Rural lines at 35 kV need a fuse on each phase, ahead of a transformer or a branch. The line crew must be able to see from the ground which fuse has blown and renew it with a hook stick. We need an outdoor drop-out fuse cutout. It carries the load current, clears a fault through a replaceable link, then falls open by itself and leaves a visible gap. One person bolts it to a cross-arm bracket from a ladder. It lives in rain, sun, frost and dust. Opening is off load only. The design is to follow IEC 60282-2.

| Need | Target or limit |
|---|---|
| Yearly volume | 3,000 |
| Factory cost, without link | US$80 at most |
| Mass | 10 kg at most |
| Overall length, closed, without cable lugs | 950 mm at most |
| Rated current | 200 A continuous, 50 Hz |
| Breaking current | 8 kA |
| Impulse withstand to earth | 170 kV |
| Creepage, each live end to the earthed mount | 900 mm at least |
| Gap between fixed contacts, open | 500 mm at least |
| Pull on the stick to open | 250 N at most |
| Blow on the upper end when slammed shut | 300 N |
| Outward pull of the lead on each terminal | 250 N |
| Opening after a fault | by its own weight, no outside power |

It must fit:

| Neighbour | Sizes |
|---|---|
| Cross-arm bracket | level flat, three M12 bolts in line at 24 mm pitch |
| Cable lugs | 8.4 mm holes for M8, two positions 30 mm apart at each end |
| Fuse links | button head 19 mm across, to 200 A; links of that rating need a 17.5 mm tube bore |
| Hook stick | prong up to 15 mm thick |

# The design

**What the tube has to do before it can fall**

The brief contains a conflict. The upper contact has to hold the fuse tube firmly against wind and keep a good joint at 200 A, yet the tube must fall out of it by weight alone. I expect the fuse holder to weigh about 1.1 kg. If the whole unit leans 18 degrees outward, the weight acts about 150 mm outside the hinge, which is 11 N × 0.15 m = 1.6 N·m. At the top contact, 737 mm from the hinge, that is only 2 N. A contact that lets go at 2 N is useless.

So a tube on a plain fixed pivot loses. The tube must first sink out of its seat and only then swing. I put a second joint between tube and hinge: a trunnion turns on the hinge journal, and the tube's lower ferrule is pinned to it 31 mm up and 12 mm out from the journal. The contact thrust passes about 10 mm to one side of that pin (12 − 31 × 40/737), so the toggle always wants to fold. A flipper hooks over two fingers on the ferrule and prevents it, and the taut tail of the fuse link holds the flipper. When the element melts, the flipper pulls the tail, the hooks let go and the trunnion folds 52.5 degrees. The pin then drops from 31 to 9 mm above the journal, so the tube sinks about 22 mm. The cap sits 3 mm deep in its seat and its collar overlaps the side blades by 7.5 mm, so the seat and the collar are free before the swing.

The lean comes from an 18 degree bend in the mounting tongue, which lets the bracket stay level.

**An insulator with earth in the middle**

The earthed tongue sits at mid-length, so each half must insulate a live end. A smooth half of 350 mm gives far too little creepage, and a longer one breaks the length limit, so the surface has to be folded. Each half gets seven sheds of 112 mm and six of 97 mm, alternating at 21 mm pitch. The shed faces alone give about 7 × 2 × 37 + 6 × 2 × 29.5 = 870 mm, and the trunk between them takes the path past 1,000 mm.

Porcelain is the obvious alternative. Being brittle, it should see no more than about 8 MPa from the closing blow, which asks for a 47 mm core of 2.7 kg. Its sheds, fired at about twice the thickness, would weigh near 4.8 kg. A 29.7 mm pultruded glass-epoxy rod weighs 0.9 kg and silicone sheds about 1.5 kg. Porcelain would add some 5 kg and break the 10 kg limit. The closing blow bends the rod at the edge of its centre sleeve: 300 N × 266 mm / 2,570 mm³ = 31 MPa, which is low for glass-epoxy.

Turned steel fittings are crimped on the rod's ends and a sleeve at its middle, with the tongue welded to the sleeve. Silicone is then moulded over rod, sleeve and fittings in one shot, leaving the tongue's flat and the tapped end faces bare.

**Keeping steel out of the current path**

Arms of 40 × 6 mm galvanised S355 reach from the fittings to the contacts. Cast arms would need tooling; at 3,000 a year and US$80, flat plate cut by laser is the cheaper route. The same reasoning covers the bracket, hood, stop, tongue and terminal supports, which are laser-cut and, where needed, bent on a brake.

Zinc-coated steel makes a poor current joint, so a tinned copper strap of 25 × 3 mm runs along each arm, directly under the contact it feeds. That is 200 A / 75 mm² = 2.7 A/mm² in the full section. Its bent foot is the terminal pad, with a steel support beneath it.

**The upper contact**

The cap's domed nose enters a conical socket embossed in a silvered copper leaf. Copper relaxes when warm, so a stainless coil spring behind the leaf provides the force. Its rate is 70,000 × 1.8⁴ / (8 × 12.2³ × 5.5) = 9 N/mm. It is squeezed 11.5 mm as drawn, and 8.5 mm once arms and rod have given 3 mm, which is 78 N. Allowing for the leaf's own bending I count on about 65 N, to be measured. The socket wall stands at 45 degrees, so it holds the cap sideways with about the same force.

Two silvered phosphor bronze blades grip the cap's collar from the sides, backed by a stainless clasp. They flare outward to catch a cap that arrives off centre, and a bent rod horn guides the tube. A steel stop ends the closing stroke 3 mm past the rest position. The other end of its foot is bent up between the blades and keeps them about 25 mm apart once the collar has left.

**The lower contact and the hinge**

The hinge carries current, holds the journals and stops the swing at 170 degrees. Fabricated in steel it would put zinc back in the current path, so I cast it in brass. Investment casting gives the slots, keepers and stop lugs without machining each one, and a wax tool is bearable at this volume. The ferrules and trunnion follow the same route, with their seats, holes and threads cut afterwards.

Journals of 10 mm drop into 10.4 mm slots, where a keeper narrows each mouth to 8.4 mm. Notches in the journal reduce it to 7.5 mm, but they face the keepers only while the holder hangs near 155 degrees. There the stick can lift it out; more than some 13 degrees away it is captive.

Two copper fingers press on cams beside the journals, so the bearing itself is not relied on for current. Together they have 35 mm², or 5.7 A/mm², over a short length.

**Tube and link**

The link sets the bore at 17.5 mm. A vulcanised fibre liner about 1 mm thick gives off the arc-quenching gas, and a glass-epoxy tube of 24.8 mm outside is wound onto it for strength. The screwed cap closes the top, so gas leaves only at the bottom, away from the upper contact. Both pull rings belong to the upper ferrule, so the stick pulls on the tube and never on the link. For 250 N at the crown of a ring, 0.318 × 250 × 16 / 16.3 = 78 MPa. This brass yields at roughly 120 MPa from a metal mould but near 80 MPa when it cools slowly, as in an investment shell. That is too close, so the ring's wire must grow from the 5.5 mm drawn to 6 mm, which gives 0.318 × 250 × 16 / 21.2 = 60 MPa.

Links, bolts, washers, rivets and spring pins are bought.

**Order of assembly**

The tongue is welded to the sleeve and galvanised. Sleeve and fittings are crimped on the rod, and the housing is moulded. Arms, supports and straps follow, then hinge and lower contact. The trunnion, flipper and journal pin are built up separately. The ferrules are glued, screwed and pinned to the lined tube, the trunnion is riveted on, the link and cap are fitted, and the cap's nose is greased. Last, the holder is hung and closed, and jaw and hood are lined up on it before their bolts are tightened.

**Check against the brief**

The model that follows has neither the 6 mm ring wire called for above, nor the stiffer contact spring, with the longer way for its leaf, nor the longer arms and thicker rubber called for below. The ring wire and the spring hold up its release, the arms and rubber only if the impulse test fails.

- Cost: not costed, so the US$80 is not shown; castings, moulding and plate have to be priced before release. Laser-cut plate, nearly identical arms and identical fittings at both ends serve it.
- Mass: about 8.1 kg estimated, to be weighed. Longer arms, in 10 mm plate to stay as stiff, would add about 1.2 kg with their straps: 9.3 kg of the 10 kg allowed, before any thicker rubber, which has to be added in.
- Length: met, 849 mm of the 950 mm allowed, from the upper terminal pad to the flipper's thumb tab.
- Creepage: met, over 1,000 mm each half where 900 mm is asked.
- Open gap: met, about 620 mm from horn to hinge bolt, against 500 mm.
- 200 A: to be tested for temperature rise. The lower fingers are the narrowest copper outside the link.
- 170 kV impulse: missed by the usual distances, unless the test shows otherwise. The lower arm is about 335 mm from the tongue's tip, less at the heads of the bracket's bolts, where some 320 mm is usual. Under the rubber the crimp barrels come within 266 mm of the earthed sleeve, and the link in the closed tube passes some 240 mm from it. The margin is thin, and at the link 80 mm are missing: unless tube wall and rubber make up for them in the test, the arms must grow by 80 mm and be stiffened. The crimps, 320 − 266 = 54 mm short, gain nothing from that: the rubber over them must make it up, and be thicker if the test shows that it does not.
- 8 kA: missed. The peak force at the cap may reach 135 N, more than the seat holds, and only the holder's inertia stands against that half-wave. The seat alone must hold 135 N. Arms and rod then give 3 × 135/65 = 6 mm and leave 5.5 mm of squeeze, while the leaf's bending takes 26 N instead of 13, so the contact spring needs (135 + 26) / 5.5 = 29 N/mm instead of 9, and the guide nuts must let the leaf follow those 6 mm. What that does to the toggle and the link's tail has to be worked out, and the force measured. The breaking tests and the other type tests of IEC 60282-2 are still to be done.
- Opening pull: to be tested. The seat gives about 65 N before friction, and 135 N with the stiffer spring. Dry friction of 0.3 on the 45 degree wall would make that 135 × 1.3 / 0.7 = 251 N, so the cap's nose is greased, at assembly and again with each new link: at 0.15 it is 135 × 1.15 / 0.85 = 183 N.
- Closing blow: met, even with a full pull on the upper lead at that instant. The tongue is the weak piece, and therefore 10 mm thick: 300 N × 303 mm / 433 mm³ = 210 MPa across its first bolt hole, against 355 MPa yield. The lead adds about 47 MPa, which makes 257 MPa. At 8 mm the two would come to 402 MPa and exceed yield.
- Lead pull: met. The strap sees 250 N × 4.6 mm / 37.5 mm³ = 31 MPa, where even soft copper bears roughly 70 MPa before it yields, and the tongue 47 MPa of its 355 MPa.
- Drop by weight: to be tested, iced as well as dry. After the sink about 9 mm of the cap's 23 mm nose is still between the blades, and the weight has only some 2 N there to overcome their drag. The bent-up foot of the closing stop therefore lets each blade come in by only 0.57 mm at 28 mm above the blade's foot, which is 0.57 × 44 / 28 = 0.9 mm at the cap. The blades stay 27 − 2 × 0.9 = 25.2 mm apart, clear of the nose yet still tight on the 27 mm collar.
- Bracket, lugs, stick: met. The tongue has three 14 mm holes at 24 mm pitch for the M12 bolts, and each pad two M8 studs 30 mm apart for the 8.4 mm lugs. The pull rings have a 26.5 mm bore, 26 mm with the thicker wire, and the trunnion's lifting eye 21 mm, for a prong of 15 mm.
- Links: met. The ledge that carries the button is bored to 17.5 mm like the tube, because a 15 mm hole would keep out the thicker 200 A links. A close recess of 19.2 mm centres the button, which keeps (19 − 17.5) / 2 = 0.75 mm of seat all round, less 0.1 mm of play. Buttons larger than 19 mm do not go in.
- Rain, sun, frost and dust: not shown. Silicone, zinc and stainless steel are the usual choice outdoors, but weathering of the fuse tube, and dust in toggle and hinge, have to be tested.

There is no lock in the open position. For safe work the holder has to be lifted away.

design.py (build123d, millimetres) builds the pieces and their assembly, and ends with product, the parts list, where each made piece names the folder of its shop programs. Its other words: bodies: what moves as one, the first standing still; joins: how the copies of a body hold; joints: a tree, each at 0 in the pose drawn; after: joints that move first; holds_by: the pair that keeps a setting, or hand, or load; stops: copies that meet at the end of a range; followers: pushed along until they touch; springs: their two ends; cables: drawn only; order: each copy with the way it comes from, and how far; show: about six seconds of the product at work; stands: false if it is held, hung or bolted down; mounted: what a wall, door or bench holds; comes_out: pulls right out; tube: a soft hose that may be pinched shut; in_place: wound, tied or threaded where it sits; limbs: a latch, tab or flap that bends as part of its piece; yearly: how many are made in a year; spec: the ratings, loads, sizes and flows of such a product; turn: leaves its place by turning; tools: tool points with their payload; harnesses: wires and cables with their ends, holds and runs, cut to length. Part 1 of 2:

FILE: design.py
"""35 kV, 200 A polymer drop-out fuse cutout, closed and lying level.

In service the +y end is up. The tongue is bent toward the hinge, so on a level bracket the tube leans
18 degrees outward and drops by its weight."""

from math import asin, cos, degrees, radians, sin, sqrt, tan

from build123d import *


# Main places
HALF = 350  # insulator, middle to end face
AXIS_Z = 140  # insulator's axis above the tip of the tongue
STANDOFF = 264  # insulator's axis to the tube's
PIVOT_X, PIVOT_Z = 50, 224  # journal, from the middle of the lower end face
TUBE_Z = STANDOFF - PIVOT_Z  # tube's axis, from the journal
TOGGLE_X, TOGGLE_Z = -31, 12  # toggle pin, from the journal: 10 off the line of thrust, so that it folds

# Standard parts, by thread
HEX = {5: (8, 3.5, 4.7), 6: (10, 4, 5.2), 8: (13, 5.3, 6.8)}  # across flats, head, nut
WASHER, CONICAL_WASHER, CLAMP_WASHER = (8.4, 16, 1.6), (8.4, 18, 2), (6.4, 18, 1.6)  # bore, outside, thickness
LOCK = {5: (5.1, 9.2, 1.2), 6: (6.1, 11.8, 1.6), 8: (8.1, 14.8, 2)}
CLEAR = {3: 3.1, 5: 5.5, 8: 9}
TAP_DRILL, RUN_OUT = {4: 3.3, 5: 4.2, 6: 5, 8: 6.8}, 3.5
WASHER_T, LOCK_T = WASHER[2], LOCK[8][2]
PIN_D, PIN_L, PIN_WALL = 4, 20, 0.8  # slotted spring pin
EDGE, LEAD_IN, BLEND = 1, 1.5, 0.8  # chamfers; inside corners of castings

# Insulator
ROD_D, BARREL_BORE, BARREL_D, SLEEVE_L = 29.7, 30, 40, 60
FITTING_D, FITTING_HEAD, FITTING_L = 54, 20, 54
BOLT_R, TAP_DEPTH = 20, 11.5
COVER_D, NECK_D, TRUNK_D = 58, 48, 38
SHED_D, SHEDS, SHED_PITCH, FIRST_SHED = (112, 97), 13, 21, 36.5
SHED_RIM, SHED_SLOPE, SHED_DRAFT, SHED_ROOT = 2.5, 9, 1, 2.5
SEAM_W, SEAM_H = 0.6, 0.2  # parting line of the mould
TONGUE_W, TONGUE_T, TONGUE_R, TONGUE_KNEE, TONGUE_L, TILT = 40, 10, 10, 53, 90, 18
MOUNT_D, MOUNT_PITCH, MOUNT_END = 14, 24, 20  # for the M12 bolts of the cross-arm bracket
SADDLE_Z, BOOT_L, BOOT_WALL = 10, 50, 3

# Arms and terminals: x runs outward from the insulator's end face
ARM_W, ARM_T, ARM_EYE, ARM_L = 40, 6, 60, 199
ARM_HEAD_W, ARM_HEAD_L = 45, 18
ARM_HOLES = (166, 187)
STRAP_W, STRAP_T = 25, 3
SEAT = ARM_T + STRAP_T  # outer face of the strap
PAD_Z, PAD_END, PAD_HOLES = 9.5, 70, (26, 56)  # M8 studs for cable lugs with a hole of 8.4
SUPPORT_T, SUPPORT_D, SUPPORT_END = 3, 58, 68

# Upper contact
LEAF_T, BACKING_T = 1.5, 0.8
HOOD_W, HOOD_DEPTH, HOOD_T, HOOD_Z = 46, 20, 1.5, (156, 291)
HOOD_X = SEAT + LEAF_T + HOOD_T
LEAF_W, LEAF_R, LEAF_TIP_R, LEAF_FACE, LEAF_KNEES, LEAF_RAMP, RAMP_ANGLE = 38, 3, 15, -16, (204, 246, 287), 29, 30
SOCKET_D, SOCKET_H = 13, 4.5  # holds the cap with 60 N against 11 of wind and weight
SPRING_D, SPRING_WIRE, SPRING_COILS, SPRING_FREE = 14, 1.8, 5.5, 32  # 65 N on the cap once arms and rod have given 3
SPRING_X = LEAF_FACE + SOCKET_H + LEAF_T
SPRING_L = HOOD_X - HOOD_T - SPRING_X
GUIDE_L, GUIDE_SLOT, WIPE = 45, (9, 6), 5  # the nuts set the wipe
GUIDE_HEAD_D, GUIDE_HEAD_T = 9, 1
BRACKET_T, BRACKET_KNEE, SHELF_Z, SHELF_END = 4, 203, 219, -60
JAW_X, JAW_W, JAW_R, JAW_HALF, JAW_KNEES, JAW_FLARE, FLARE_ANGLE = -34, 20, 3, 18, (21, 31, 64), 36, 32
JAW_SCREW_Y, ARC_RIVET_END = 6, 9
JAW_GAP = 27  # grips the cap's collar with 12 N a side, and keeps contact for the first 20 of the cap's way out
LEAF_SET, JAW_SET, FINGER_SET, BACKING_SET, COIL_SET = 2, 5, 1.5, 12, 80  # degrees by which the springs are held off their free shape
CLASP_HALF, CLASP_H, CLASP_R = 22, 59, 3.5
STOP_T, STOP_W, STOP_FOOT_W, STOP_X = 3, 12, 28, -20
SPREADER_H = 26.5  # end of the stop's foot, bent up: keeps the blades 25 apart, clear of the cap's nose
OVERTRAVEL = 3  # to the closing stop: the cap follows its socket as the leaf moves
HORN_D, HORN_R, HORN_HALF, HORN_LEG, HORN_TIP, HORN_SPLAY, HORN_BEND = 6, 9, 20, 70, 27, 8, 55

# Hinge: from the journal
HINGE_W, CHEEK_T, BASE_T, NOTCH_W, NOTCH_Z = 64, 8, 6, 30, -32
THROAT = HINGE_W / 2 - CHEEK_T  # inner face of a cheek
HINGE_BACK = SEAT - PIVOT_X
TAIL_T, TAIL_TOP, CLOSE_HOLE = 11, -34, 8.1  # pad under the lower contact, which the close hole locates
HINGE_FACE = HINGE_BACK + TAIL_T
SLOT_W, NOSE_R, HOOK_X, HOOK_SLOPE, CHEEK_SLOPE, FUNNEL_X, FUNNEL_ANGLE = 10.4, 21, -17, 18, 34, -8, 35
LIP_W, LIP_H = 3.5, 2  # keeper under each hook
LUG_W, LUG_R, LUG_X = 7, 14, 8  # opening stop inside each cheek
CHEEK_FOOT, TAIL_Z, TAIL_W = -49, -70, 36
RIM, PANEL_DEPTH, PEG_D, PEG_L = 3.5, 2, 8.7, 7  # peg
FINGER_W, FINGER_GAP, FINGER_R, FINGER_ROOT, FINGER_KNEE, FINGER_FLAT = 47, 23.5, 6.5, -46, -38, (-11, -2)  # 40 N each; 1 W in both at 200 A

# Trunnion and flipper: from the journal
JOURNAL_D, CAM_R, CAM_AT, FORK_W, WEB_W = 10, 9, (-5, -3), 22, 13
TRUNNION_W = 2 * THROAT - 0.4  # the cheeks lead the cap to within 12 of the middle
JOURNAL_SEAT, TOGGLE_HOLE = 10.1, 6.1
GATE_W, GATE_DEPTH = 5, 2.5  # notches in the journal, which pass the keepers only while the holder hangs
ANVIL_X, BRIDGE_X, FORK_TOP, NOSE_TOP = -10, -22, 5, 22
EYE_AT, EYE_D, EYE_WIRE = (-42, -5), 26, 5
CLAMP_X, CLAMP_Z, CLAMP_DEPTH, CLAMP_L, TAIL_GRIP = -22.5, -12, 17.5, 20, 3.5
CUP_D, CUP_OUTSIDE, CUP_DEPTH, CUP_FLOOR = 18.5, 23, 6, 6  # walls in the tail under the clamp's washer
FLIPPER_W, FLIPPER_T, FLIPPER_X, FLIPPER_H, FLIPPER_R, FLIPPER_CURL, FLIPPER_TIP = 21, 2, 10, 35, 11, 75, 13
FLANGE_H, HEEL_Z, GROOVE_W, GROOVE_L = 22, -13, 9, 16
LATCH_X, LATCH_Z = -6.5, 17  # the flipper hooks over the ferrule's fingers, so the link bears a fifth of the toggle's load
BLADE_W, THUMB_ROOT, THUMB_Z, THUMB_R, THUMB_L, THUMB_RISE = 12.5, -17, -27.5, 4, 19, 25
COIL_D, COIL_WIRE, COIL_PITCH, COIL_TURNS, COIL_LEG, COIL_SPLAY = 14.2, 1.8, 2, 5.5, 20, 6

# Fuse tube and its fittings
BORE_D, LINER_D, RESIN, SEAT_D, GLUE = 17.5, 19.5, 0.02, 25, 0.1
TUBE_D, CORED_D = SEAT_D - 2 * GLUE, SEAT_D - 1
FERRULE_D, FERRULE_L, FERRULE_FLOOR, HEAD_L = 30, 36, 4, 20
NECK_X = -283  # groove between the upper ferrule's head and its socket
MOUTH_X = HALF + PIVOT_X + ANVIL_X
TUBE_L = MOUTH_X - NECK_X - FERRULE_FLOOR
EAR_R, EAR_W, TOGGLE_D, SIDE_PLAY, BLOCK_L = 7, 22, 6, 0.4, 8
SCREW_X, SCREW_ANGLE, SCREW_SEAT, SCREW_L, BOSS_D = -16, 45, 19.6, 8, 8
DIMPLE_D, DIMPLE_DEPTH, DIMPLE_POINT = 4.2, 1.2, 1.25  # the screws peg the tube
RING_D, RING_WIRE, RING_Z, STEM_W, STEM_T = 32, 5.5, 57, 15, 5
RINGS = (20, 33), (-10, -12)  # x of the stem's root and of the ring
PIN_X, PIN_Z, PIN_BOSS, RIB_X, RIB_W = 11, -13.5, 9, -7, 6
CAP_D, DOME_R, CAP_THREAD, CAP_PITCH = 23, 16, 22, 1.5
CAP_FLAT, CAP_NOSE, CAP_RELIEF, CAP_CORE, SPIGOT_L, CAP_BORE, CAP_HOLLOW = 13, 5, 3, 19.5, 14.5, 13, 38
COLLAR_L = 10  # leaves the jaw as the tube begins to sink
SPANNER, SPANNER_W, SPANNER_Z = 19, 12, 29  # flats of the cap
WELL_DEPTH, WELL_THREAD, WELL_D, LEDGE_D = 16, 12, 20.5, BORE_D
RECESS_D, RECESS_DEPTH = 19.2, 1.5  # centres the link's button on the ledge
BUTTON_D, BUTTON_T, SHANK_L, TAIL_D = 19, 2, 24, 4.6  # IEC 60282-2 button-head link
SHEATH_D, SHEATH_L, TAIL_L = 12, 90, 656
LINK_AMPS = 40  # suits a 1600 kVA transformer; links to 200 A have the same button, and tails to 7 across
BUTTON_X = NECK_X - HEAD_L + WELL_DEPTH
DOME_H, LATCH_H = (sqrt(DOME_R**2 - (CAP_FLAT / 2) ** 2) - sqrt(DOME_R**2 - r**2) for r in (CAP_D / 2, SOCKET_D / 2 + SOCKET_H))
CAP_TIP = BUTTON_X - BUTTON_T + HALF + LEAF_FACE + LATCH_H  # the dome lies in the socket's rim

# Travel
HANG, SWING, FOLD, LEAF_TRAVEL = 155, 170, 52.5, (-4.3, 3)
SLAM = -degrees(OVERTRAVEL / (2 * HALF + PIVOT_X + JAW_X + STOP_X))
FLICK = round(degrees(asin(ANVIL_X / HEEL_Z)))
FLICK_PULL, FOLD_PULL, PULL_OUT = 22, 50, 60  # of the tail: by the flipper, with the toggle, and at most

LOW = (Align.CENTER, Align.CENTER, Align.MIN)
HIGH = (Align.CENTER, Align.CENTER, Align.MAX)


def polar(start, length, angle):
    return start[0] + length * cos(radians(angle)), start[1] + length * sin(radians(angle))


def both_sides(points):
    return [(-u, v) for u, v in reversed(points)] + points


def beside(points, gap):
    """The corners of a line that runs that far to the left of another."""
    left = [(Vector(b) - Vector(a)).normalized().rotate(Axis.Z, 90) for a, b in zip(points, points[1:])]
    return [Vector(p) + (a + b) * gap / (1 + a.dot(b)) for p, a, b in zip(points, [left[0], *left], [*left, left[-1]])]


def strip(plane, points, thickness, radius, width):
    """Sheet bent along a centre line, with that inside radius."""
    left, right = beside(points, thickness / 2), beside(points, -thickness / 2)
    with BuildPart() as sheet:
        with BuildSketch(plane) as section:
            Polygon(*right, *reversed(left), align=None)
            for i in range(1, len(points) - 1):
                turns_left = (left[i] - left[i - 1]).cross(left[i + 1] - left[i]).Z > 0
                for corner, inside in ((left[i], turns_left), (right[i], not turns_left)):
                    fillet(section.vertices().sort_by_distance(corner)[0], radius if inside else radius + thickness)
        extrude(amount=width / 2, both=True)
    return sheet.part


def barrel(d, x0, x1):
    """A round along x."""
    return Solid.make_cylinder(d / 2, x1 - x0, Plane.YZ.offset(x0))


def corners(part, thickness, axis, end):
    """The edges through the sheet at one end of a piece."""
    short = part.edges().filter_by(GeomType.LINE).filter_by(lambda e: abs(e.length - thickness) < 1e-3)
    return short.group_by(axis)[end]


# Insulator

def make_core_rod():
    with BuildPart() as rod:
        Cylinder(ROD_D / 2, 2 * (HALF - FITTING_HEAD), rotation=(0, 90, 0))
    return rod.part


def make_end_fitting():
    with BuildPart() as fitting:
        add(barrel(FITTING_D, -FITTING_HEAD, 0))
        add(barrel(BARREL_D, -FITTING_L, -FITTING_HEAD))
        ends = fitting.edges().filter_by(GeomType.CIRCLE).sort_by(Axis.X)
        chamfer([ends[0], ends[-1]], EDGE)
        add(barrel(BARREL_BORE, -FITTING_L, -FITTING_HEAD), mode=Mode.SUBTRACT)
        with Locations(Plane.YZ), PolarLocations(BOLT_R, 4):
            Hole(8 / 2, TAP_DEPTH)
            Hole(TAP_DRILL[8] / 2, TAP_DEPTH + RUN_OUT)
    return fitting.part


def make_centre_sleeve():
    with BuildPart() as sleeve:
        with BuildSketch(Plane.YZ):
            Circle(BARREL_D / 2)
            Circle(BARREL_BORE / 2, mode=Mode.SUBTRACT)
        extrude(amount=SLEEVE_L / 2, both=True)
    return sleeve.part


MOUNT_HOLES = [Pos(0, 0, -TONGUE_KNEE) * Rot(0, 90 - TILT, 0) * Pos(TONGUE_L - MOUNT_END - i * MOUNT_PITCH, 0, TONGUE_T / 2) for i in range(3)]


def make_tongue():
    knee = (0, -TONGUE_KNEE)
    with BuildPart() as tongue:
        add(strip(Plane.XZ, [(0, -SADDLE_Z), knee, polar(knee, TONGUE_L, TILT - 90)], TONGUE_T, TONGUE_R, TONGUE_W))
        add(barrel(BARREL_D, -TONGUE_T, TONGUE_T), mode=Mode.SUBTRACT)
        with Locations(MOUNT_HOLES):
            Hole(MOUNT_D / 2, TONGUE_T)
    return tongue.part


def make_housing():
    last_shed = FIRST_SHED + (SHEDS - 1) * SHED_PITCH
    step = HALF - FITTING_HEAD - 2
    trunk = [(FIRST_SHED, NECK_D / 2), (FIRST_SHED, TRUNK_D / 2), (last_shed, TRUNK_D / 2), (last_shed, NECK_D / 2),
             (step - 3, NECK_D / 2), (step, COVER_D / 2), (HALF, COVER_D / 2), (HALF, 0)]
    with BuildPart() as housing:
        with BuildSketch() as section:
            Polygon(*reversed(both_sides(trunk)), align=None)
            for side in (-1, 1):
                for i in range(SHEDS):
                    x, r = side * (FIRST_SHED + i * SHED_PITCH), SHED_D[i % 2] / 2
                    top, under = x - SHED_RIM / 2, x + SHED_RIM / 2
                    Polygon((under + r * tan(radians(SHED_DRAFT)), 0), (under, r), (top, r), (top - r * tan(radians(SHED_SLOPE)), 0), align=None)
            fillet(section.vertices().filter_by(lambda v: 0 < v.Y <= COVER_D / 2 and abs(v.X) < HALF - 1 and v.Y > 1), SHED_ROOT)
            fillet(section.vertices().filter_by(lambda v: v.Y > SHED_D[1] / 2 - 1), 0.4 * SHED_RIM)
        revolve(axis=Axis.X)
        with BuildSketch(Plane.XZ):
            add(section.sketch_local)
            offset(amount=SEAM_H)
            Rectangle(2 * (HALF - EDGE), SHED_D[0], align=(Align.CENTER, Align.MIN), mode=Mode.INTERSECT)
        extrude(amount=SEAM_W / 2, both=True)
        with BuildSketch():  # boot over the tongue's root
            RectangleRounded(TONGUE_T + 2 * BOOT_WALL, TONGUE_W + 2 * BOOT_WALL, BOOT_WALL)
        extrude(amount=-BOOT_L)
        add(list(core().values()), mode=Mode.SUBTRACT)
        add(barrel(BARREL_D, -SLEEVE_L / 2, SLEEVE_L / 2), mode=Mode.SUBTRACT)
        with PolarLocations(0, 2):  # no rubber enters the crimps or the tapped holes
            add(barrel(BARREL_D, HALF - FITTING_L, HALF), mode=Mode.SUBTRACT)
            add(barrel(FITTING_D, HALF - FITTING_HEAD, HALF), mode=Mode.SUBTRACT)
    return housing.part


def core():
    """What stands in the housing's mould."""
    fitting = Pos(HALF, 0, 0) * make_end_fitting()
    return {"rod": make_core_rod(), "sleeve": make_centre_sleeve(), "tongue": make_tongue(), "lower_fitting": fitting, "upper_fitting": Rot(0, 0, 180) * fitting}


# Arms and terminals

def make_arm(head_w):
    with BuildPart() as arm:
        with BuildSketch(Plane.YZ) as outline:
            Circle(ARM_EYE / 2)
            Rectangle(ARM_W, ARM_L, align=(Align.CENTER, Align.MIN))
            with Locations((0, ARM_L - ARM_HEAD_L / 2)):
                Rectangle(head_w, ARM_HEAD_L)
            fillet(outline.vertices().group_by(Axis.Y)[-1], 3)
            with PolarLocations(BOLT_R, 4):
                Circle(CLEAR[8] / 2, mode=Mode.SUBTRACT)
            with Locations([(0, z) for z in ARM_HOLES]):
                Circle(CLEAR[8] / 2, mode=Mode.SUBTRACT)
        extrude(amount=ARM_T)
    return arm.part


def make_upper_arm():
    return make_arm(ARM_W)


def make_lower_arm():
    return make_arm(ARM_HEAD_W)


def make_strap():
    """Carries the current along the arm; its foot is the terminal pad."""
    x, z = SEAT - STRAP_T / 2, PAD_Z - STRAP_T / 2
    with BuildPart() as strap:
        add(strip(Plane.XZ, [(x, ARM_L), (x, z), (PAD_END, z)], STRAP_T, STRAP_T, STRAP_W))
        with Locations(Plane.YZ), Locations([(0, height) for height in (BOLT_R, *ARM_HOLES)]):
            Hole(CLEAR[8] / 2)
        with Locations([(hole, 0, PAD_Z) for hole in PAD_HOLES]):
            Hole(CLEAR[8] / 2)
    return strap.part


def make_terminal_support():
    x, z = ARM_T + SUPPORT_T / 2, PAD_Z - STRAP_T - SUPPORT_T / 2
    root = z - 2 * SUPPORT_T
    with BuildPart() as support:
        with BuildSketch(Plane.YZ.offset(ARM_T)):
            Circle(SUPPORT_D / 2)
            with Locations((0, PAD_Z)):
                Rectangle(SUPPORT_D, SUPPORT_D, align=(Align.CENTER, Align.MIN), mode=Mode.SUBTRACT)
            with Locations((0, root)):  # bend relief
                Rectangle(STRAP_W, SUPPORT_D, align=(Align.CENTER, Align.MIN), mode=Mode.SUBTRACT)
            with PolarLocations(BOLT_R, 3, 180, 270):
                Circle(CLEAR[8] / 2, mode=Mode.SUBTRACT)
        extrude(amount=SUPPORT_T)
        add(strip(Plane.XZ, [(x, root), (x, z), (SUPPORT_END, z)], SUPPORT_T, SUPPORT_T, STRAP_W - 2 * SUPPORT_T))
        with BuildSketch(Plane.XY.offset(z)), Locations((SUPPORT_END, 0)):
            RectangleRounded(SUPPORT_END - PAD_HOLES[0] + 5, STRAP_W, 2, align=(Align.MAX, Align.CENTER))
        extrude(amount=SUPPORT_T / 2, both=True)
        with Locations([(hole, 0, z) for hole in PAD_HOLES]):
            Hole(CLEAR[8] / 2)
    return support.part


# Upper contact

def make_hood():
    x, y = HOOD_X - HOOD_T / 2, (HOOD_W - HOOD_T) / 2
    edge = HOOD_X - HOOD_DEPTH
    with BuildPart() as hood:
        add(strip(Plane.XY.offset(sum(HOOD_Z) / 2), [(edge, -y), (x, -y), (x, y), (edge, y)], HOOD_T, HOOD_T, HOOD_Z[1] - HOOD_Z[0]))
        with Locations(Plane.YZ), Locations([(0, z) for z in ARM_HOLES]):
            Hole(CLEAR[8] / 2)
        with BuildSketch(Plane.YZ), Locations((0, STANDOFF)):
            SlotOverall(*GUIDE_SLOT, rotation=90)
        extrude(amount=HOOD_X, mode=Mode.SUBTRACT)
    return hood.part


def make_contact_leaf():
    foot, face = SEAT + LEAF_T / 2, LEAF_FACE + LEAF_T / 2
    path = [(foot, HOOD_Z[0]), *zip((foot, face, face), LEAF_KNEES)]
    with BuildPart() as leaf:
        add(strip(Plane.XZ, [*path, polar(path[-1], LEAF_RAMP, 90 - RAMP_ANGLE)], LEAF_T, LEAF_R, LEAF_W))
        fillet(corners(leaf, LEAF_T, Axis.Z, -1), LEAF_TIP_R)
        for x, mode in ((LEAF_FACE + LEAF_T, Mode.ADD), (LEAF_FACE, Mode.SUBTRACT)):  # embossed socket for the cap
            with Locations(Plane.YZ.offset(x)), Locations((0, STANDOFF)):
                Cone(SOCKET_D / 2 + SOCKET_H, SOCKET_D / 2, SOCKET_H, align=LOW, mode=mode)
        with Locations(Plane.YZ):
            with Locations([(0, z) for z in ARM_HOLES]):
                Hole(CLEAR[8] / 2)
            with Locations((0, STANDOFF)):
                Hole(CLEAR[5] / 2)
    return leaf.part


def make_contact_spring():
    with BuildPart() as spring:
        Cylinder(SPRING_D / 2, SPRING_L, align=LOW)
        Hole(SPRING_D / 2 - SPRING_WIRE)
    return spring.part


def make_jaw_bracket():
    x, z = -BRACKET_T / 2, SHELF_Z - BRACKET_T / 2
    with BuildPart() as bracket:
        add(strip(Plane.XZ, [(x, HOOD_Z[0] - 1), (x, BRACKET_KNEE), (x - z + BRACKET_KNEE, z), (SHELF_END, z)], BRACKET_T, BRACKET_T, ARM_W))
        with Locations(Plane.YZ), Locations([(0, height) for height in ARM_HOLES]):
            Hole(CLEAR[8] / 2)
        with Locations((JAW_X, 0, z)), GridLocations(0, 2 * JAW_SCREW_Y, 1, 2):
            Hole(CLEAR[5] / 2)
    return bracket.part


def horn_corners():
    up = Vector(0, sin(radians(HORN_SPLAY)), cos(radians(HORN_SPLAY)))
    knee = Vector(0, HORN_HALF, 0) + up * HORN_LEG
    tip = knee + (up * cos(radians(HORN_BEND)) + Vector(sin(radians(HORN_BEND)), 0, 0)) * HORN_TIP
    half = [Vector(0, HORN_HALF, 0), knee, tip]
    return [Vector(p.X, -p.Y, p.Z) for p in reversed(half)] + half


def make_guide_horn():
    with BuildPart() as horn:
        with BuildLine():
            path = FilletPolyline(*horn_corners(), radius=HORN_R)
        with BuildSketch(Plane(path @ 0, z_dir=path % 0)):
            Circle(HORN_D / 2)
        sweep()
    return horn.part


ARC_RIVET = Pos(0, (JAW_GAP + LEAF_T) / 2, JAW_KNEES[2]) * Rot(-90 - FLARE_ANGLE, 0, 0) * Pos(0, ARC_RIVET_END - JAW_FLARE, LEAF_T / 2)


def make_guide_blade():
    """One side of the jaw that leads the cap to its socket and is its second contact."""
    waist = (JAW_GAP + LEAF_T) / 2
    path = [(SIDE_PLAY, LEAF_T / 2), (JAW_HALF, LEAF_T / 2), *zip((JAW_HALF, waist, waist), JAW_KNEES)]
    with BuildPart() as blade:
        add(strip(Plane.YZ, [*path, polar(path[-1], JAW_FLARE, 90 - FLARE_ANGLE)], LEAF_T, JAW_R, JAW_W))
        fillet(corners(blade, LEAF_T, Axis.Z, -1), ARC_RIVET_END)
        with Locations((0, JAW_SCREW_Y)):
            Hole(CLEAR[5] / 2)
        with Locations(ARC_RIVET):
            Hole(CLEAR[3] / 2, LEAF_T)
    return blade.part


def make_jaw_spring():
    path = [(CLASP_HALF, BACKING_T / 2), (CLASP_HALF, CLASP_H), (JAW_GAP / 2 + LEAF_T, CLASP_H)]
    with BuildPart() as spring:
        add(strip(Plane.YZ, both_sides(path), BACKING_T, CLASP_R, JAW_W))
        with GridLocations(0, 2 * JAW_SCREW_Y, 1, 2):
            Hole(CLEAR[5] / 2)
    return spring.part


STOP_Z, STOP_TOP = SHELF_Z + BACKING_T + LEAF_T, STANDOFF - FERRULE_D / 2 - OVERTRAVEL


def make_closing_stop():
    """Clamps the jaw, keeps its blades apart, and takes the blow of the closing tube."""
    path = [(0, STOP_T / 2), (STOP_X, STOP_T / 2), (STOP_X, STOP_TOP - STOP_Z)]
    foot = [(-JAW_W / 2, STOP_T / 2), (JAW_W / 2, STOP_T / 2), (JAW_W / 2, SPREADER_H)]
    with BuildPart() as stop:
        add(strip(Plane.XZ, foot, STOP_T, STOP_T, STOP_FOOT_W))
        add(strip(Plane.XZ, path, STOP_T, STOP_T, STOP_W))
        with GridLocations(0, 2 * JAW_SCREW_Y, 1, 2):
            Hole(CLEAR[5] / 2)
    return stop.part


# Lower contact

HINGE_BOLT_Z, PEG_Z = (z - PIVOT_Z for z in ARM_HOLES)


def hinge_casting():
    floor, funnel = -SLOT_W / 2, (FUNNEL_X, SLOT_W / 2)
    with BuildPart() as hinge:
        with BuildSketch(Plane.XZ.offset(HINGE_W / 2)) as cheek:
            with BuildLine():
                nose = CenterArc((0, 0), NOSE_R, CHEEK_SLOPE - 90, 180 + HOOK_SLOPE - CHEEK_SLOPE)
                back = PolarLine(nose @ 0, (nose @ 0).X - HINGE_BACK - BASE_T, 180 + CHEEK_SLOPE, length_mode=LengthMode.HORIZONTAL)
                hook = PolarLine(nose @ 1, (nose @ 1).X - HOOK_X, 180 + HOOK_SLOPE, length_mode=LengthMode.HORIZONTAL)
                Polyline(hook @ 1, (HOOK_X, 0), (HINGE_BACK, 0), (HINGE_BACK, (back @ 1).Y), back @ 1)
            make_face()
            SlotCenterPoint((HINGE_BACK, 0), (0, 0), SLOT_W, mode=Mode.SUBTRACT)
            Polygon(funnel, polar(funnel, NOSE_R, 180 - FUNNEL_ANGLE), (HINGE_BACK, 0), align=None, mode=Mode.SUBTRACT)
            fillet(cheek.vertices().filter_by(lambda v: abs(v.X - HOOK_X) < 0.01), 3)
        extrude(amount=-CHEEK_T)
        with BuildSketch(Plane.XZ.offset(HINGE_W / 2)):  # sunk panel inside the rim
            add(cheek.sketch_local)
            offset(amount=-RIM - EDGE)
            offset(amount=EDGE)
        extrude(amount=-PANEL_DEPTH, mode=Mode.SUBTRACT)
        fillet(hinge.faces().filter_by(Plane.XZ).group_by(Axis.Y)[1].edges(), BLEND)
        fillet(hinge.faces().sort_by(Axis.Y)[0].outer_wire().edges(), 1.2)
        with BuildSketch(Plane.XZ.offset(THROAT)):  # keeper
            lip = polar(funnel, LIP_H / sin(radians(FUNNEL_ANGLE)), -FUNNEL_ANGLE)
            Polygon(funnel, lip, (0, lip[1]), (0, SLOT_W), align=None)
            Circle(SLOT_W / 2, mode=Mode.SUBTRACT)
        extrude(amount=LIP_W)
        with BuildSketch(Plane.XZ.offset(THROAT)):  # lug, on which the trunnion's fork lands flat
            Circle(NOSE_R)
            Circle(LUG_R, mode=Mode.SUBTRACT)
            split(bisect_by=Plane.YZ.offset(LUG_X))
            split(bisect_by=Plane.ZX.rotated((0, 0, -SWING)).offset(FORK_TOP))
        extrude(amount=-LUG_W)
        mirror(about=Plane.XZ)
        with BuildSketch(Plane.YZ.offset(HINGE_BACK)):
            Polygon(*both_sides([(TAIL_W / 2, TAIL_Z), (THROAT, CHEEK_FOOT), (THROAT, floor), (NOTCH_W / 2, floor), (NOTCH_W / 2, NOTCH_Z)]), align=None)
        extrude(amount=BASE_T)
        with BuildSketch(Plane.YZ.offset(HINGE_BACK)):
            Polygon(*both_sides([(TAIL_W / 2, TAIL_Z), (THROAT, CHEEK_FOOT), (THROAT, TAIL_TOP)]), align=None)
        extrude(amount=TAIL_T)
        with Locations((0, 0, PEG_Z)):  # peg in the arm, against turning
            add(barrel(PEG_D, HINGE_BACK - PEG_L, HINGE_BACK))
    return hinge.part


def make_hinge():
    with BuildPart() as hinge:
        add(hinge_casting())
        with Locations(Plane.YZ), Locations((0, HINGE_BOLT_Z)):
            Hole(CLOSE_HOLE / 2)
    return hinge.part


def fingers(thickness, under):
    """Forked leaf below the cams; `under` is the sheet that lies between it and them."""
    x, z = HINGE_FACE, CAM_AT[1] - CAM_R
    face = [(x, TAIL_Z), (x, FINGER_KNEE), (FINGER_FLAT[0], z), (FINGER_FLAT[1], z)]
    with BuildPart() as leaf:
        add(strip(Plane.XZ, beside(face, -under - thickness / 2), thickness, FINGER_R - under - thickness, FINGER_W))
        with BuildSketch(Plane.YZ):
            Polygon(*both_sides([(TAIL_W / 2, TAIL_Z), (FINGER_W / 2, CHEEK_FOOT), (FINGER_W / 2, 0)]), align=None)
            RectangleRounded(FINGER_GAP, -2 * FINGER_ROOT, 2, mode=Mode.SUBTRACT)
            with Locations((0, HINGE_BOLT_Z)):
                Circle(CLOSE_HOLE / 2, mode=Mode.SUBTRACT)
        extrude(amount=PIVOT_X, both=True, mode=Mode.INTERSECT)
    return leaf.part


def make_lower_contact():
    return fingers(LEAF_T, 0)


def make_lower_spring():
    return fingers(BACKING_T, LEAF_T)


# Fuse holder

CLAMP_SEAT = Pos(CLAMP_X, 0, CLAMP_Z) * Rot(180, 0, 0)
CROSS_PIN = Pos(CAM_R, (FORK_W + TRUNNION_W) / 4, 0) * Rot(0, 90, 0)
JOURNAL_TURN = Rot(0, -HANG, 0)  # the journal pin in the trunnion: its notches face the hooks as the holder hangs
GATE_Y = THROAT + LIP_W / 2


def trunnion_casting():
    heel = EYE_AT[0] + EYE_D / 2
    with BuildPart() as trunnion:
        with BuildSketch(Plane.XZ):  # fork with two contact cams, which the fingers push open and soon leave
            with Locations((0, 0), CAM_AT):
                Circle(CAM_R)
            with Locations((BRIDGE_X, -CAM_R)):
                RectangleRounded(-BRIDGE_X, CAM_R + FORK_TOP, 2, align=Align.MIN)
        extrude(amount=TRUNNION_W / 2, both=True)
        chamfer(trunnion.faces().filter_by(Plane.XZ).edges(), EDGE)
        with BuildSketch(Plane.XZ), Locations((BRIDGE_X / 2, 0)):  # bridge
            RectangleRounded(-BRIDGE_X, 2 * CAM_R, 2)
        extrude(amount=FORK_W / 2, both=True)
        with Locations((ANVIL_X, 0, 0)):
            Box(3 * CAM_R, FORK_W, 3 * CAM_R, align=(Align.MIN, Align.CENTER, Align.CENTER), mode=Mode.SUBTRACT)
        with BuildSketch(Plane.XZ):  # web with toggle boss and stop nose
            Polygon((ANVIL_X, -CAM_R), (ANVIL_X, NOSE_TOP), (ANVIL_X - BLOCK_L, NOSE_TOP), (BRIDGE_X, TOGGLE_Z + 5), (TOGGLE_X, TOGGLE_Z + 5),
                    (TOGGLE_X, TOGGLE_Z - 5), (heel, 0), (heel, -CAM_R), align=None)
            with Locations((TOGGLE_X, TOGGLE_Z)):
                Circle(EAR_R)
        extrude(amount=WEB_W / 2, both=True)
        fillet(trunnion.edges(Select.NEW).filter_by(lambda e: e.center().X < ANVIL_X - 2 and e.center().Z > 2 - CAM_R), BLEND)
        with Locations(Plane.XZ), Locations(EYE_AT):  # lifting eye
            Torus(EYE_D / 2, EYE_WIRE / 2, rotation=(0, 0, 15))
        with Locations(CLAMP_SEAT * Pos(0, 0, -CUP_FLOOR)):  # cup of the clamp
            Cylinder(CUP_OUTSIDE / 2, CUP_FLOOR + CUP_DEPTH, align=LOW)
        with BuildSketch(CLAMP_SEAT):  # its hollow, open toward the flipper
            Circle(CUP_D / 2)
            Rectangle(CUP_D, GROOVE_W, align=(Align.MIN, Align.CENTER))
        extrude(amount=2 * CUP_DEPTH, mode=Mode.SUBTRACT)
    return trunnion.part


def make_trunnion():
    with BuildPart() as trunnion:
        add(trunnion_casting())
        with Locations(Plane.XZ):
            Hole(JOURNAL_SEAT / 2)
            with Locations((TOGGLE_X, TOGGLE_Z)):
                Hole(TOGGLE_HOLE / 2)
        with Locations(CLAMP_SEAT):
            Hole(6 / 2, CLAMP_DEPTH)
            Hole(TAP_DRILL[6] / 2, CLAMP_DEPTH + RUN_OUT)
        with Locations(CROSS_PIN):
            Hole(PIN_D / 2)
    return trunnion.part


def make_journal_pin():
    with BuildPart() as pin:
        Cylinder(JOURNAL_D / 2, HINGE_W, rotation=(90, 0, 0))
        chamfer(pin.edges().filter_by(GeomType.CIRCLE), EDGE / 2)
        with Locations((0, 0, JOURNAL_D / 2)), GridLocations(0, 2 * GATE_Y, 1, 2):
            Box(JOURNAL_D, GATE_W, 2 * GATE_DEPTH, mode=Mode.SUBTRACT)
        with Locations(JOURNAL_TURN.inverse() * CROSS_PIN):
            Hole(PIN_D / 2)
    return pin.part


def make_flipper():
    x, y = FLIPPER_X + FLIPPER_T / 2, (FLIPPER_W - FLIPPER_T) / 2
    knee, thumb = (x, FLIPPER_H), (x, THUMB_Z)
    with BuildPart() as flipper:
        add(strip(Plane.XY, [(ANVIL_X, -y), (x, -y), (x, y), (ANVIL_X, y)], FLIPPER_T, FLIPPER_T, 2 * FLANGE_H))
        with BuildSketch(Plane.XZ):  # the hook latches the toggle, the heel stops against the trunnion
            with BuildLine():
                ear = CenterArc((0, 0), CAM_R, 120, 110)
                Polyline(ear @ 1, (0, HEEL_Z), (0.7 * x, THUMB_ROOT), (2 * x, THUMB_ROOT), (2 * x, FLANGE_H), (ANVIL_X, FLANGE_H),
                         (ANVIL_X, LATCH_Z), ((ear @ 0).X, LATCH_Z), ear @ 0)
            make_face()
            Circle((JOURNAL_D + 0.3) / 2, mode=Mode.SUBTRACT)
        extrude(amount=FLIPPER_W, both=True, mode=Mode.INTERSECT)
        add(strip(Plane.XZ, [(x, FLANGE_H), knee, polar(knee, FLIPPER_TIP, 90 + FLIPPER_CURL)], FLIPPER_T, FLIPPER_R, BLADE_W))
        add(strip(Plane.XZ, [(x, THUMB_ROOT), thumb, polar(thumb, THUMB_L, THUMB_RISE)], FLIPPER_T, THUMB_R, BLADE_W))
        fillet(corners(flipper, FLIPPER_T, Axis.X, -1), 5)
        with BuildSketch(Plane.YZ), Locations((0, -GROOVE_L / 2)):  # slot for the link's tail
            SlotOverall(GROOVE_L, GROOVE_W, rotation=90)
        extrude(amount=x + FLIPPER_T, mode=Mode.SUBTRACT)
    return flipper.part


COIL_ANGLE = 360 * COIL_TURNS - 2 * COIL_SPLAY
COIL_H = COIL_PITCH * COIL_ANGLE / 360


def make_flipper_spring():
    with BuildPart() as spring:
        with BuildLine():
            coil = Helix(COIL_PITCH, COIL_H, COIL_D / 2)
            leg = Line((COIL_D / 2, -COIL_LEG), coil @ 0)
            PolarLine(coil @ 1, COIL_LEG, COIL_ANGLE + 90)
        with BuildSketch(Plane(leg @ 0, z_dir=leg % 0)):
            Circle(COIL_WIRE / 2)
        sweep()
    return spring.part


FERRULE_SCREWS = [Pos(SCREW_X, 0, 0) * Rot(side * SCREW_ANGLE, 0, 0) * Pos(0, 0, SCREW_SEAT) for side in (1, -1)]
FERRULE_PIN = Pos(PIN_X, -PIN_L / 2, PIN_Z) * Rot(90, 0, 0)  # grazes the tube, and so keys it
DIMPLES = [place * Pos(0, 0, TUBE_D / 2 - SCREW_SEAT) for place in FERRULE_SCREWS]


def tube_blank(outside, bore):
    with BuildPart() as tube:
        add(barrel(outside, -TUBE_L, 0))
        add(barrel(bore, -TUBE_L, 0), mode=Mode.SUBTRACT)
    return tube.part


def make_fuse_tube():
    with BuildPart() as tube:
        add(tube_blank(TUBE_D, LINER_D))
        with Locations(DIMPLES):
            Hole(DIMPLE_D / 2, DIMPLE_DEPTH)
            with Locations((0, 0, -DIMPLE_DEPTH)):
                Cone(0, DIMPLE_D / 2, DIMPLE_POINT, align=HIGH, mode=Mode.SUBTRACT)
        with Locations(Pos(NECK_X - MOUTH_X, 0, 0) * FERRULE_PIN):
            Hole(PIN_D / 2)
    return tube.part


def make_liner():
    return tube_blank(LINER_D - 2 * RESIN, BORE_D)


EAR_AT = (TOGGLE_X - ANVIL_X, TOGGLE_Z - TUBE_Z)  # from the tube's mouth


def lower_ferrule_casting():
    tip, top = LATCH_X - ANVIL_X, LATCH_Z - TUBE_Z
    with BuildPart() as ferrule:
        with BuildSketch(Plane.XZ.offset(EAR_W / 2)):  # ear with its latch finger
            SlotCenterPoint((EAR_AT[0], EAR_AT[1] / 2), EAR_AT, 2 * EAR_R)
            Polygon((EAR_AT[0], top - 7), (tip, top - 4.5), (tip, top), (EAR_AT[0], top), align=None)
        extrude(amount=(WEB_W - EAR_W) / 2 + SIDE_PLAY)
        mirror(about=Plane.XZ)
        add(barrel(FERRULE_D, -FERRULE_L, 0))
        fillet(ferrule.edges(Select.NEW), BLEND)
        with Locations(FERRULE_SCREWS):
            Cylinder(BOSS_D / 2, SCREW_L, align=HIGH)
        fillet(ferrule.edges(Select.NEW), BLEND)
        Box(BLOCK_L, WEB_W + 2 * SIDE_PLAY, TUBE_Z - NOSE_TOP, align=(Align.MAX, Align.CENTER, Align.MAX))  # bears on the trunnion's nose
        add(barrel(CORED_D, -FERRULE_L, 0), mode=Mode.SUBTRACT)
    return ferrule.part


def make_lower_ferrule():
    with BuildPart() as ferrule:
        add(lower_ferrule_casting())
        add(barrel(SEAT_D, -FERRULE_L, 0), mode=Mode.SUBTRACT)
        with Locations(Plane.XZ), Locations(EAR_AT):
            Hole(TOGGLE_HOLE / 2)
        with Locations(FERRULE_SCREWS):
            Hole(4 / 2, SCREW_SEAT)
    return ferrule.part


def pull_ring(root_x, ring_x):
    """Eye for the hook stick, on a ribbed stem."""
    root, ring = Vector(root_x, 0, 0), Vector(ring_x, 0, RING_Z)
    along = Plane(ring, x_dir=root - ring, z_dir=(0, -1, 0))
    length = (ring - root).length
    with BuildPart() as eye:
        with BuildSketch(along):
            Rectangle(length - BORE_D / 2, STEM_W, align=(Align.MIN, Align.CENTER))
            Circle(RING_D / 2, mode=Mode.SUBTRACT)
        extrude(amount=STEM_T / 2, both=True)
        with BuildSketch(along.offset(STEM_T / 2), along.offset(-STEM_T / 2)), Locations(((length + 2) / 2, 0)):
            RectangleRounded(length - RING_D - 6, STEM_W - 5, 2)
        extrude(amount=0.6, both=True, mode=Mode.SUBTRACT)
        with Locations(along):
            Torus(RING_D / 2, RING_WIRE / 2)
    return eye.part


WELL = Plane((-HEAD_L, 0, 0), z_dir=(-1, 0, 0))


def upper_ferrule_casting():
    """Head and socket are one, so the top is gas-tight and neither ring pulls on the link."""
    with BuildPart() as ferrule:
        add(barrel(FERRULE_D, -HEAD_L, FERRULE_L))
        chamfer(ferrule.edges().sort_by(Axis.X)[0], LEAD_IN)
        Torus(FERRULE_D / 2, BLEND, rotation=(0, 90, 0), mode=Mode.SUBTRACT)
        add([pull_ring(*ring) for ring in RINGS])
        fillet(ferrule.edges(Select.NEW), BLEND / 2)
        with BuildSketch(Plane.XZ), Locations((PIN_X, PIN_Z)):
            RectangleRounded(PIN_BOSS, PIN_BOSS, 2)
        extrude(amount=PIN_L / 2, both=True)
        with BuildSketch(Plane.XZ), Locations((RIB_X, PIN_Z)):
            RectangleRounded(PIN_X + PIN_BOSS / 2 - RIB_X, PIN_BOSS, 2, align=(Align.MIN, Align.CENTER))
        extrude(amount=RIB_W / 2, both=True)
        add(barrel(CORED_D, FERRULE_FLOOR, FERRULE_L), mode=Mode.SUBTRACT)
        with Locations(WELL):
            CounterBoreHole(LEDGE_D / 2 - 0.5, WELL_D / 2 - 1, WELL_DEPTH - 1)
    return ferrule.part


def make_upper_ferrule():
    with BuildPart() as ferrule:
        add(upper_ferrule_casting())
        add(barrel(SEAT_D, FERRULE_FLOOR, FERRULE_L), mode=Mode.SUBTRACT)
        with Locations(WELL):
            CounterBoreHole(WELL_D / 2, CAP_THREAD / 2, WELL_THREAD, WELL_DEPTH - RECESS_DEPTH)
            CounterBoreHole(LEDGE_D / 2, RECESS_D / 2, WELL_DEPTH)
        with Locations(FERRULE_PIN):
            Hole(PIN_D / 2)
    return ferrule.part


def make_cap():
    """Stands on the link's button, at z = 0."""
    core_r, thread_r, collar_r, r = CAP_CORE / 2, CAP_THREAD / 2, JAW_GAP / 2, CAP_D / 2
    lead, relief, collar = thread_r - core_r, SPIGOT_L - CAP_RELIEF, SPIGOT_L + COLLAR_L
    with BuildPart() as cap:
        with BuildSketch(Plane.XZ):
            with BuildLine():
                side = Polyline((CAP_FLAT / 2, CAP_TIP), (0, CAP_TIP), (0, 0), (core_r, 0), (core_r, CAP_NOSE - lead), (thread_r, CAP_NOSE), (thread_r, relief),
                                (core_r, relief), (core_r, SPIGOT_L), (collar_r, SPIGOT_L), (collar_r, collar), (r, collar + collar_r - r), (r, CAP_TIP - DOME_H))
                RadiusArc(side @ 1, side @ 0, -DOME_R)
            make_face()
        revolve()
        Cylinder(CAP_BORE / 2, CAP_HOLLOW, align=LOW, mode=Mode.SUBTRACT)
        with Locations((0, 0, SPANNER_Z)), GridLocations(0, SPANNER + CAP_D, 1, 2):
            Box(CAP_D, CAP_D, SPANNER_W, align=LOW, mode=Mode.SUBTRACT)
    return cap.part


# Bought parts

def make_link_button():
    with BuildPart() as button:
        add(barrel(BUTTON_D, -BUTTON_T, 0))
        add(barrel(6, 0, SHANK_L / 2))
        add(barrel(1.5, 0, SHANK_L))  # fusible element
    return button.part


def make_link_sheath():
    """Crimp and paper sheath, which the tail draws out when the element has melted."""
    with BuildPart() as sheath:
        add(barrel(SHEATH_D, 0, SHEATH_L))
    return sheath.part


def hexagon(across, height):
    with BuildPart() as blank:
        Cylinder(across / sqrt(3), height, align=LOW)
        chamfer(blank.edges().filter_by(GeomType.CIRCLE), 0.07 * across)
        with BuildSketch():
            RegularPolygon(across / 2, 6, major_radius=False)
        extrude(amount=height, mode=Mode.INTERSECT)
    return blank.part


def make_bolt(d, length):
    with BuildPart() as bolt:
        Cylinder(d / 2, length, align=HIGH)
        chamfer(bolt.edges().sort_by(Axis.Z)[0], 0.6)
        add(hexagon(*HEX[d][:2]))
    return bolt.part


def make_nut(d):
    with BuildPart() as nut:
        add(hexagon(HEX[d][0], HEX[d][2]))
        Hole(d / 2)
    return nut.part


def make_washer(bore, outside, thickness):
    with BuildPart() as washer:
        Cylinder(outside / 2, thickness, align=LOW)
        Hole(bore / 2)
    return washer.part


def make_lock_washer(d):
    bore, outside, thickness = LOCK[d]
    with BuildPart() as washer:
        Cylinder(outside / 2, thickness, align=LOW)
        Hole(bore / 2 + 0.2)  # opens as it is pressed flat
        with Locations(Location((outside / 2, 0, thickness / 2), (30, 0, 0))):
            Box(outside, 0.5, 4 * thickness, mode=Mode.SUBTRACT)
    return washer.part


def make_socket_screw(d, length, key, head_d, head_h, crown):
    with BuildPart() as screw:
        Cylinder(d / 2, length, align=HIGH)
        chamfer(screw.edges().sort_by(Axis.Z)[0], 0.6)
        Cylinder(head_d / 2, head_h, align=LOW)
        fillet(screw.edges().sort_by(Axis.Z)[-1], crown)
        with BuildSketch(Plane.XY.offset(head_h)):
            RegularPolygon(key / 2, 6, major_radius=False)
        extrude(amount=-2.5, mode=Mode.SUBTRACT)
    return screw.part


def make_pan_screw(d, length):
    head_d, head_h = {4: (8, 3.1), 5: (9.5, 3.7)}[d]
    with BuildPart() as screw:
        Cylinder(head_d / 2, head_h, align=LOW)
        fillet(screw.edges().sort_by(Axis.Z)[-1], head_h / 2)
        Cylinder(d / 2, length, align=HIGH)
        with Locations((0, 0, head_h)), PolarLocations(0, 2, 0, 180):
            Box(d, d / 5, head_h, mode=Mode.SUBTRACT)
    return screw.part


def make_rivet(d, grip):
    with BuildPart() as rivet:
        with BuildSketch(Plane.XZ):
            Ellipse(0.875 * d, 0.6 * d)
            Rectangle(d, d, align=(Align.MIN, Align.MIN), mode=Mode.INTERSECT)
        revolve()
        mirror(about=Plane.XY.offset(-grip / 2))
        Cylinder(d / 2, grip, align=HIGH)
    return rivet.part


def make_spring_pin():
    with BuildPart() as pin:
        Cylinder(PIN_D / 2, PIN_L, align=HIGH)
        Hole(PIN_D / 2 - PIN_WALL)
        Box(PIN_D, PIN_WALL / 2, PIN_L, align=(Align.MIN, Align.CENTER, Align.MAX), mode=Mode.SUBTRACT)
    return pin.part

# Places
CORE = Pos(0, 0, AXIS_Z) * Rot(0, 0, -90)
TOP, BOTTOM = ENDS = CORE * Rot(0, 0, 180) * Pos(HALF, 0, 0), CORE * Pos(HALF, 0, 0)
JAW = TOP * Pos(JAW_X, 0, 0)
BLADES = [JAW * Pos(0, 0, SHELF_Z + BACKING_T) * Rot(0, 0, turn) for turn in (0, 180)]
PIVOT = BOTTOM * Pos(PIVOT_X, 0, PIVOT_Z)
TOGGLE = PIVOT * Pos(TOGGLE_X, 0, TOGGLE_Z)
MOUTH, NECK, BUTTON = (CORE * Pos(x, 0, STANDOFF) for x in (MOUTH_X, NECK_X, BUTTON_X))
OUT, IN, DOWN, ACROSS = Rot(0, 90, 0), Rot(0, -90, 0), Rot(180, 0, 0), Rot(90, 0, 0)
ARM_BOLTS = [end * Rot(turn, 0, 0) * Pos(SEAT, 0, BOLT_R) * OUT * Rot(0, 0, 30) for end in ENDS for turn in range(0, 360, 90)]
STUDS = [end * Pos(x, 0, PAD_Z) for end in ENDS for x in PAD_HOLES]
HOOD_BOLTS = [TOP * Pos(HOOD_X, 0, z) * OUT for z in ARM_HOLES]
NUTS = [*STUDS, *[TOP * Pos(-BRACKET_T, 0, z) * IN for z in ARM_HOLES], BOTTOM * Pos(0, 0, ARM_HOLES[0]) * IN]
JAW_NUTS = [JAW * Pos(0, side * JAW_SCREW_Y, SHELF_Z - BRACKET_T) * DOWN for side in (-1, 1)]
GUIDE_NUTS = [SPRING_X, *[HOOD_X + WIPE + i * HEX[5][2] for i in range(2)]]  # the first centres the spring
MOUNT = CORE * MOUNT_HOLES[1]
CLAMP = PIVOT * CLAMP_SEAT
HINGE_BOLT = PIVOT * Pos(HINGE_FACE + LEAF_T + BACKING_T, 0, HINGE_BOLT_Z) * OUT

if __name__ == "__main__":
    fitting, strap, support, blade = make_end_fitting(), make_strap(), make_terminal_support(), make_guide_blade()
    arm_bolt, terminal_bolt, hood_bolt = make_bolt(8, 20), make_bolt(8, 25), make_bolt(8, 30)
    nut, small_nut, washer, lock_washer = make_nut(8), make_nut(5), make_washer(*WASHER), make_lock_washer(8)
    jaw_screw, ferrule_screw, arc_rivet, spring_pin = make_pan_screw(5, 16), make_pan_screw(4, SCREW_L), make_rivet(3, LEAF_T), make_spring_pin()
    assembly = Compound(children=[
        CORE * make_tongue(),  # Tongue-1
        CORE * make_centre_sleeve(),  # Centre sleeve-1
        CORE * make_core_rod(),  # Core rod-1
        *[end * fitting for end in ENDS],  # End fitting
        CORE * make_housing(),  # Housing-1
        TOP * make_upper_arm(),  # Upper arm-1
        BOTTOM * make_lower_arm(),  # Lower arm-1
        *[end * strap for end in ENDS],  # Strap
        *[end * support for end in ENDS],  # Terminal support
        TOP * make_hood(),  # Hood-1
        TOP * make_contact_leaf(),  # Contact leaf-1
        TOP * Pos(SPRING_X, 0, STANDOFF) * OUT * make_contact_spring(),  # Contact spring-1
        TOP * Pos(SPRING_X - LEAF_T, 0, STANDOFF) * IN * make_socket_screw(5, GUIDE_L, 3, GUIDE_HEAD_D, GUIDE_HEAD_T, 0.3),  # Guide screw-1
        TOP * make_jaw_bracket(),  # Jaw bracket-1
        TOP * Pos(SHELF_END - HORN_D / 2, 0, SHELF_Z - BRACKET_T / 2) * make_guide_horn(),  # Guide horn-1
        JAW * Pos(0, 0, SHELF_Z) * make_jaw_spring(),  # Jaw spring-1
        *[place * blade for place in BLADES],  # Guide blade
        *[place * ARC_RIVET * arc_rivet for place in BLADES],  # Arcing rivet
        JAW * Pos(0, 0, STOP_Z) * make_closing_stop(),  # Closing stop-1
        *[JAW * Pos(0, side * JAW_SCREW_Y, STOP_Z + STOP_T) * jaw_screw for side in (-1, 1)],  # Jaw screw
        *[place * make_lock_washer(5) for place in JAW_NUTS],  # Jaw lock washer
        *[place * Pos(0, 0, LOCK[5][2]) * small_nut for place in JAW_NUTS],  # Small nut
        *[TOP * Pos(x, 0, STANDOFF) * OUT * small_nut for x in GUIDE_NUTS],  # Small nut
        PIVOT * make_hinge(),  # Hinge-1
        PIVOT * make_lower_contact(),  # Lower contact-1
        PIVOT * make_lower_spring(),  # Lower spring-1
        HINGE_BOLT * make_washer(*CONICAL_WASHER),  # Conical washer-1
        HINGE_BOLT * Pos(0, 0, CONICAL_WASHER[2]) * make_socket_screw(8, 40, 5, 14, 4.4, 3.7),  # Hinge bolt-1
        *[place * Pos(0, 0, LOCK_T) * arm_bolt for place in ARM_BOLTS],  # Arm bolt
        *[place * DOWN * Pos(0, 0, STRAP_T + SUPPORT_T) * terminal_bolt for place in STUDS],  # Terminal bolt
        *[place * Pos(0, 0, WASHER_T) * hood_bolt for place in HOOD_BOLTS],  # Hood bolt
        *[place * washer for place in NUTS + HOOD_BOLTS],  # Washer
        *[place * Pos(0, 0, WASHER_T) * lock_washer for place in NUTS],  # Lock washer
        *[place * lock_washer for place in ARM_BOLTS],  # Lock washer
        *[place * Pos(0, 0, WASHER_T + LOCK_T) * nut for place in NUTS],  # Nut
        PIVOT * make_trunnion(),  # Trunnion-1
        PIVOT * JOURNAL_TURN * make_journal_pin(),  # Journal pin-1
        *[place * spring_pin for place in (PIVOT * CROSS_PIN, NECK * FERRULE_PIN)],  # Spring pin
        PIVOT * make_flipper(),  # Flipper-1
        PIVOT * Pos(0, COIL_H / 2, 0) * ACROSS * Rot(0, 0, 180 + COIL_SPLAY) * make_flipper_spring(),  # Flipper spring-1
        CLAMP * Pos(0, 0, TAIL_GRIP) * make_washer(*CLAMP_WASHER),  # Clamp washer-1
        CLAMP * Pos(0, 0, TAIL_GRIP + CLAMP_WASHER[2]) * make_lock_washer(6),  # Clamp lock washer-1
        CLAMP * Pos(0, 0, TAIL_GRIP + CLAMP_WASHER[2] + LOCK[6][2]) * make_bolt(6, CLAMP_L),  # Clamp bolt-1
        TOGGLE * Pos(0, -EAR_W / 2, 0) * ACROSS * make_rivet(TOGGLE_D, EAR_W),  # Toggle pin-1
        MOUTH * make_lower_ferrule(),  # Lower ferrule-1
        *[MOUTH * place * ferrule_screw for place in FERRULE_SCREWS],  # Ferrule screw
        MOUTH * make_fuse_tube(),  # Fuse tube-1
        MOUTH * make_liner(),  # Liner-1
        NECK * make_upper_ferrule(),  # Upper ferrule-1
        BUTTON * Pos(-BUTTON_T, 0, 0) * IN * make_cap(),  # Cap-1
        BUTTON * make_link_button(),  # Link button-1
        BUTTON * Pos(SHANK_L, 0, 0) * make_link_sheath(),  # Link sheath-1
    ])


def at(place, x=0, y=0, z=0):
    return list((place * Pos(x, y, z)).position)


def copies(name, *numbers):
    return [f"{name}-{n}" for n in numbers]


def put(way, travel, *names):
    return {"put": list(names), "from": way, "travel": travel}


def nuts_on(way, *numbers):
    return [put(way, 25, *copies(name, *numbers)) for name in ("Washer", "Lock washer", "Nut")]


def arm_on(n, arm, way):
    bolts, studs = range(4 * n - 3, 4 * n + 1), (2 * n - 1, 2 * n)
    return [put(way, 20, arm), put(way, 20, f"Terminal support-{n}"), put(way, 70, f"Strap-{n}"),
            put(way, 70, *copies("Lock washer", *[len(NUTS) + i for i in bolts])), put(way, 90, *copies("Arm bolt", *bolts)),
            put(BELOW, 30, *copies("Terminal bolt", *studs)), *nuts_on(ABOVE, *studs)]


FOOTWARD, HEADWARD, RIGHT, LEFT, ABOVE, BELOW = [0, -1, 0], [0, 1, 0], [1, 0, 0], [-1, 0, 0], [0, 0, 1], [0, 0, -1]
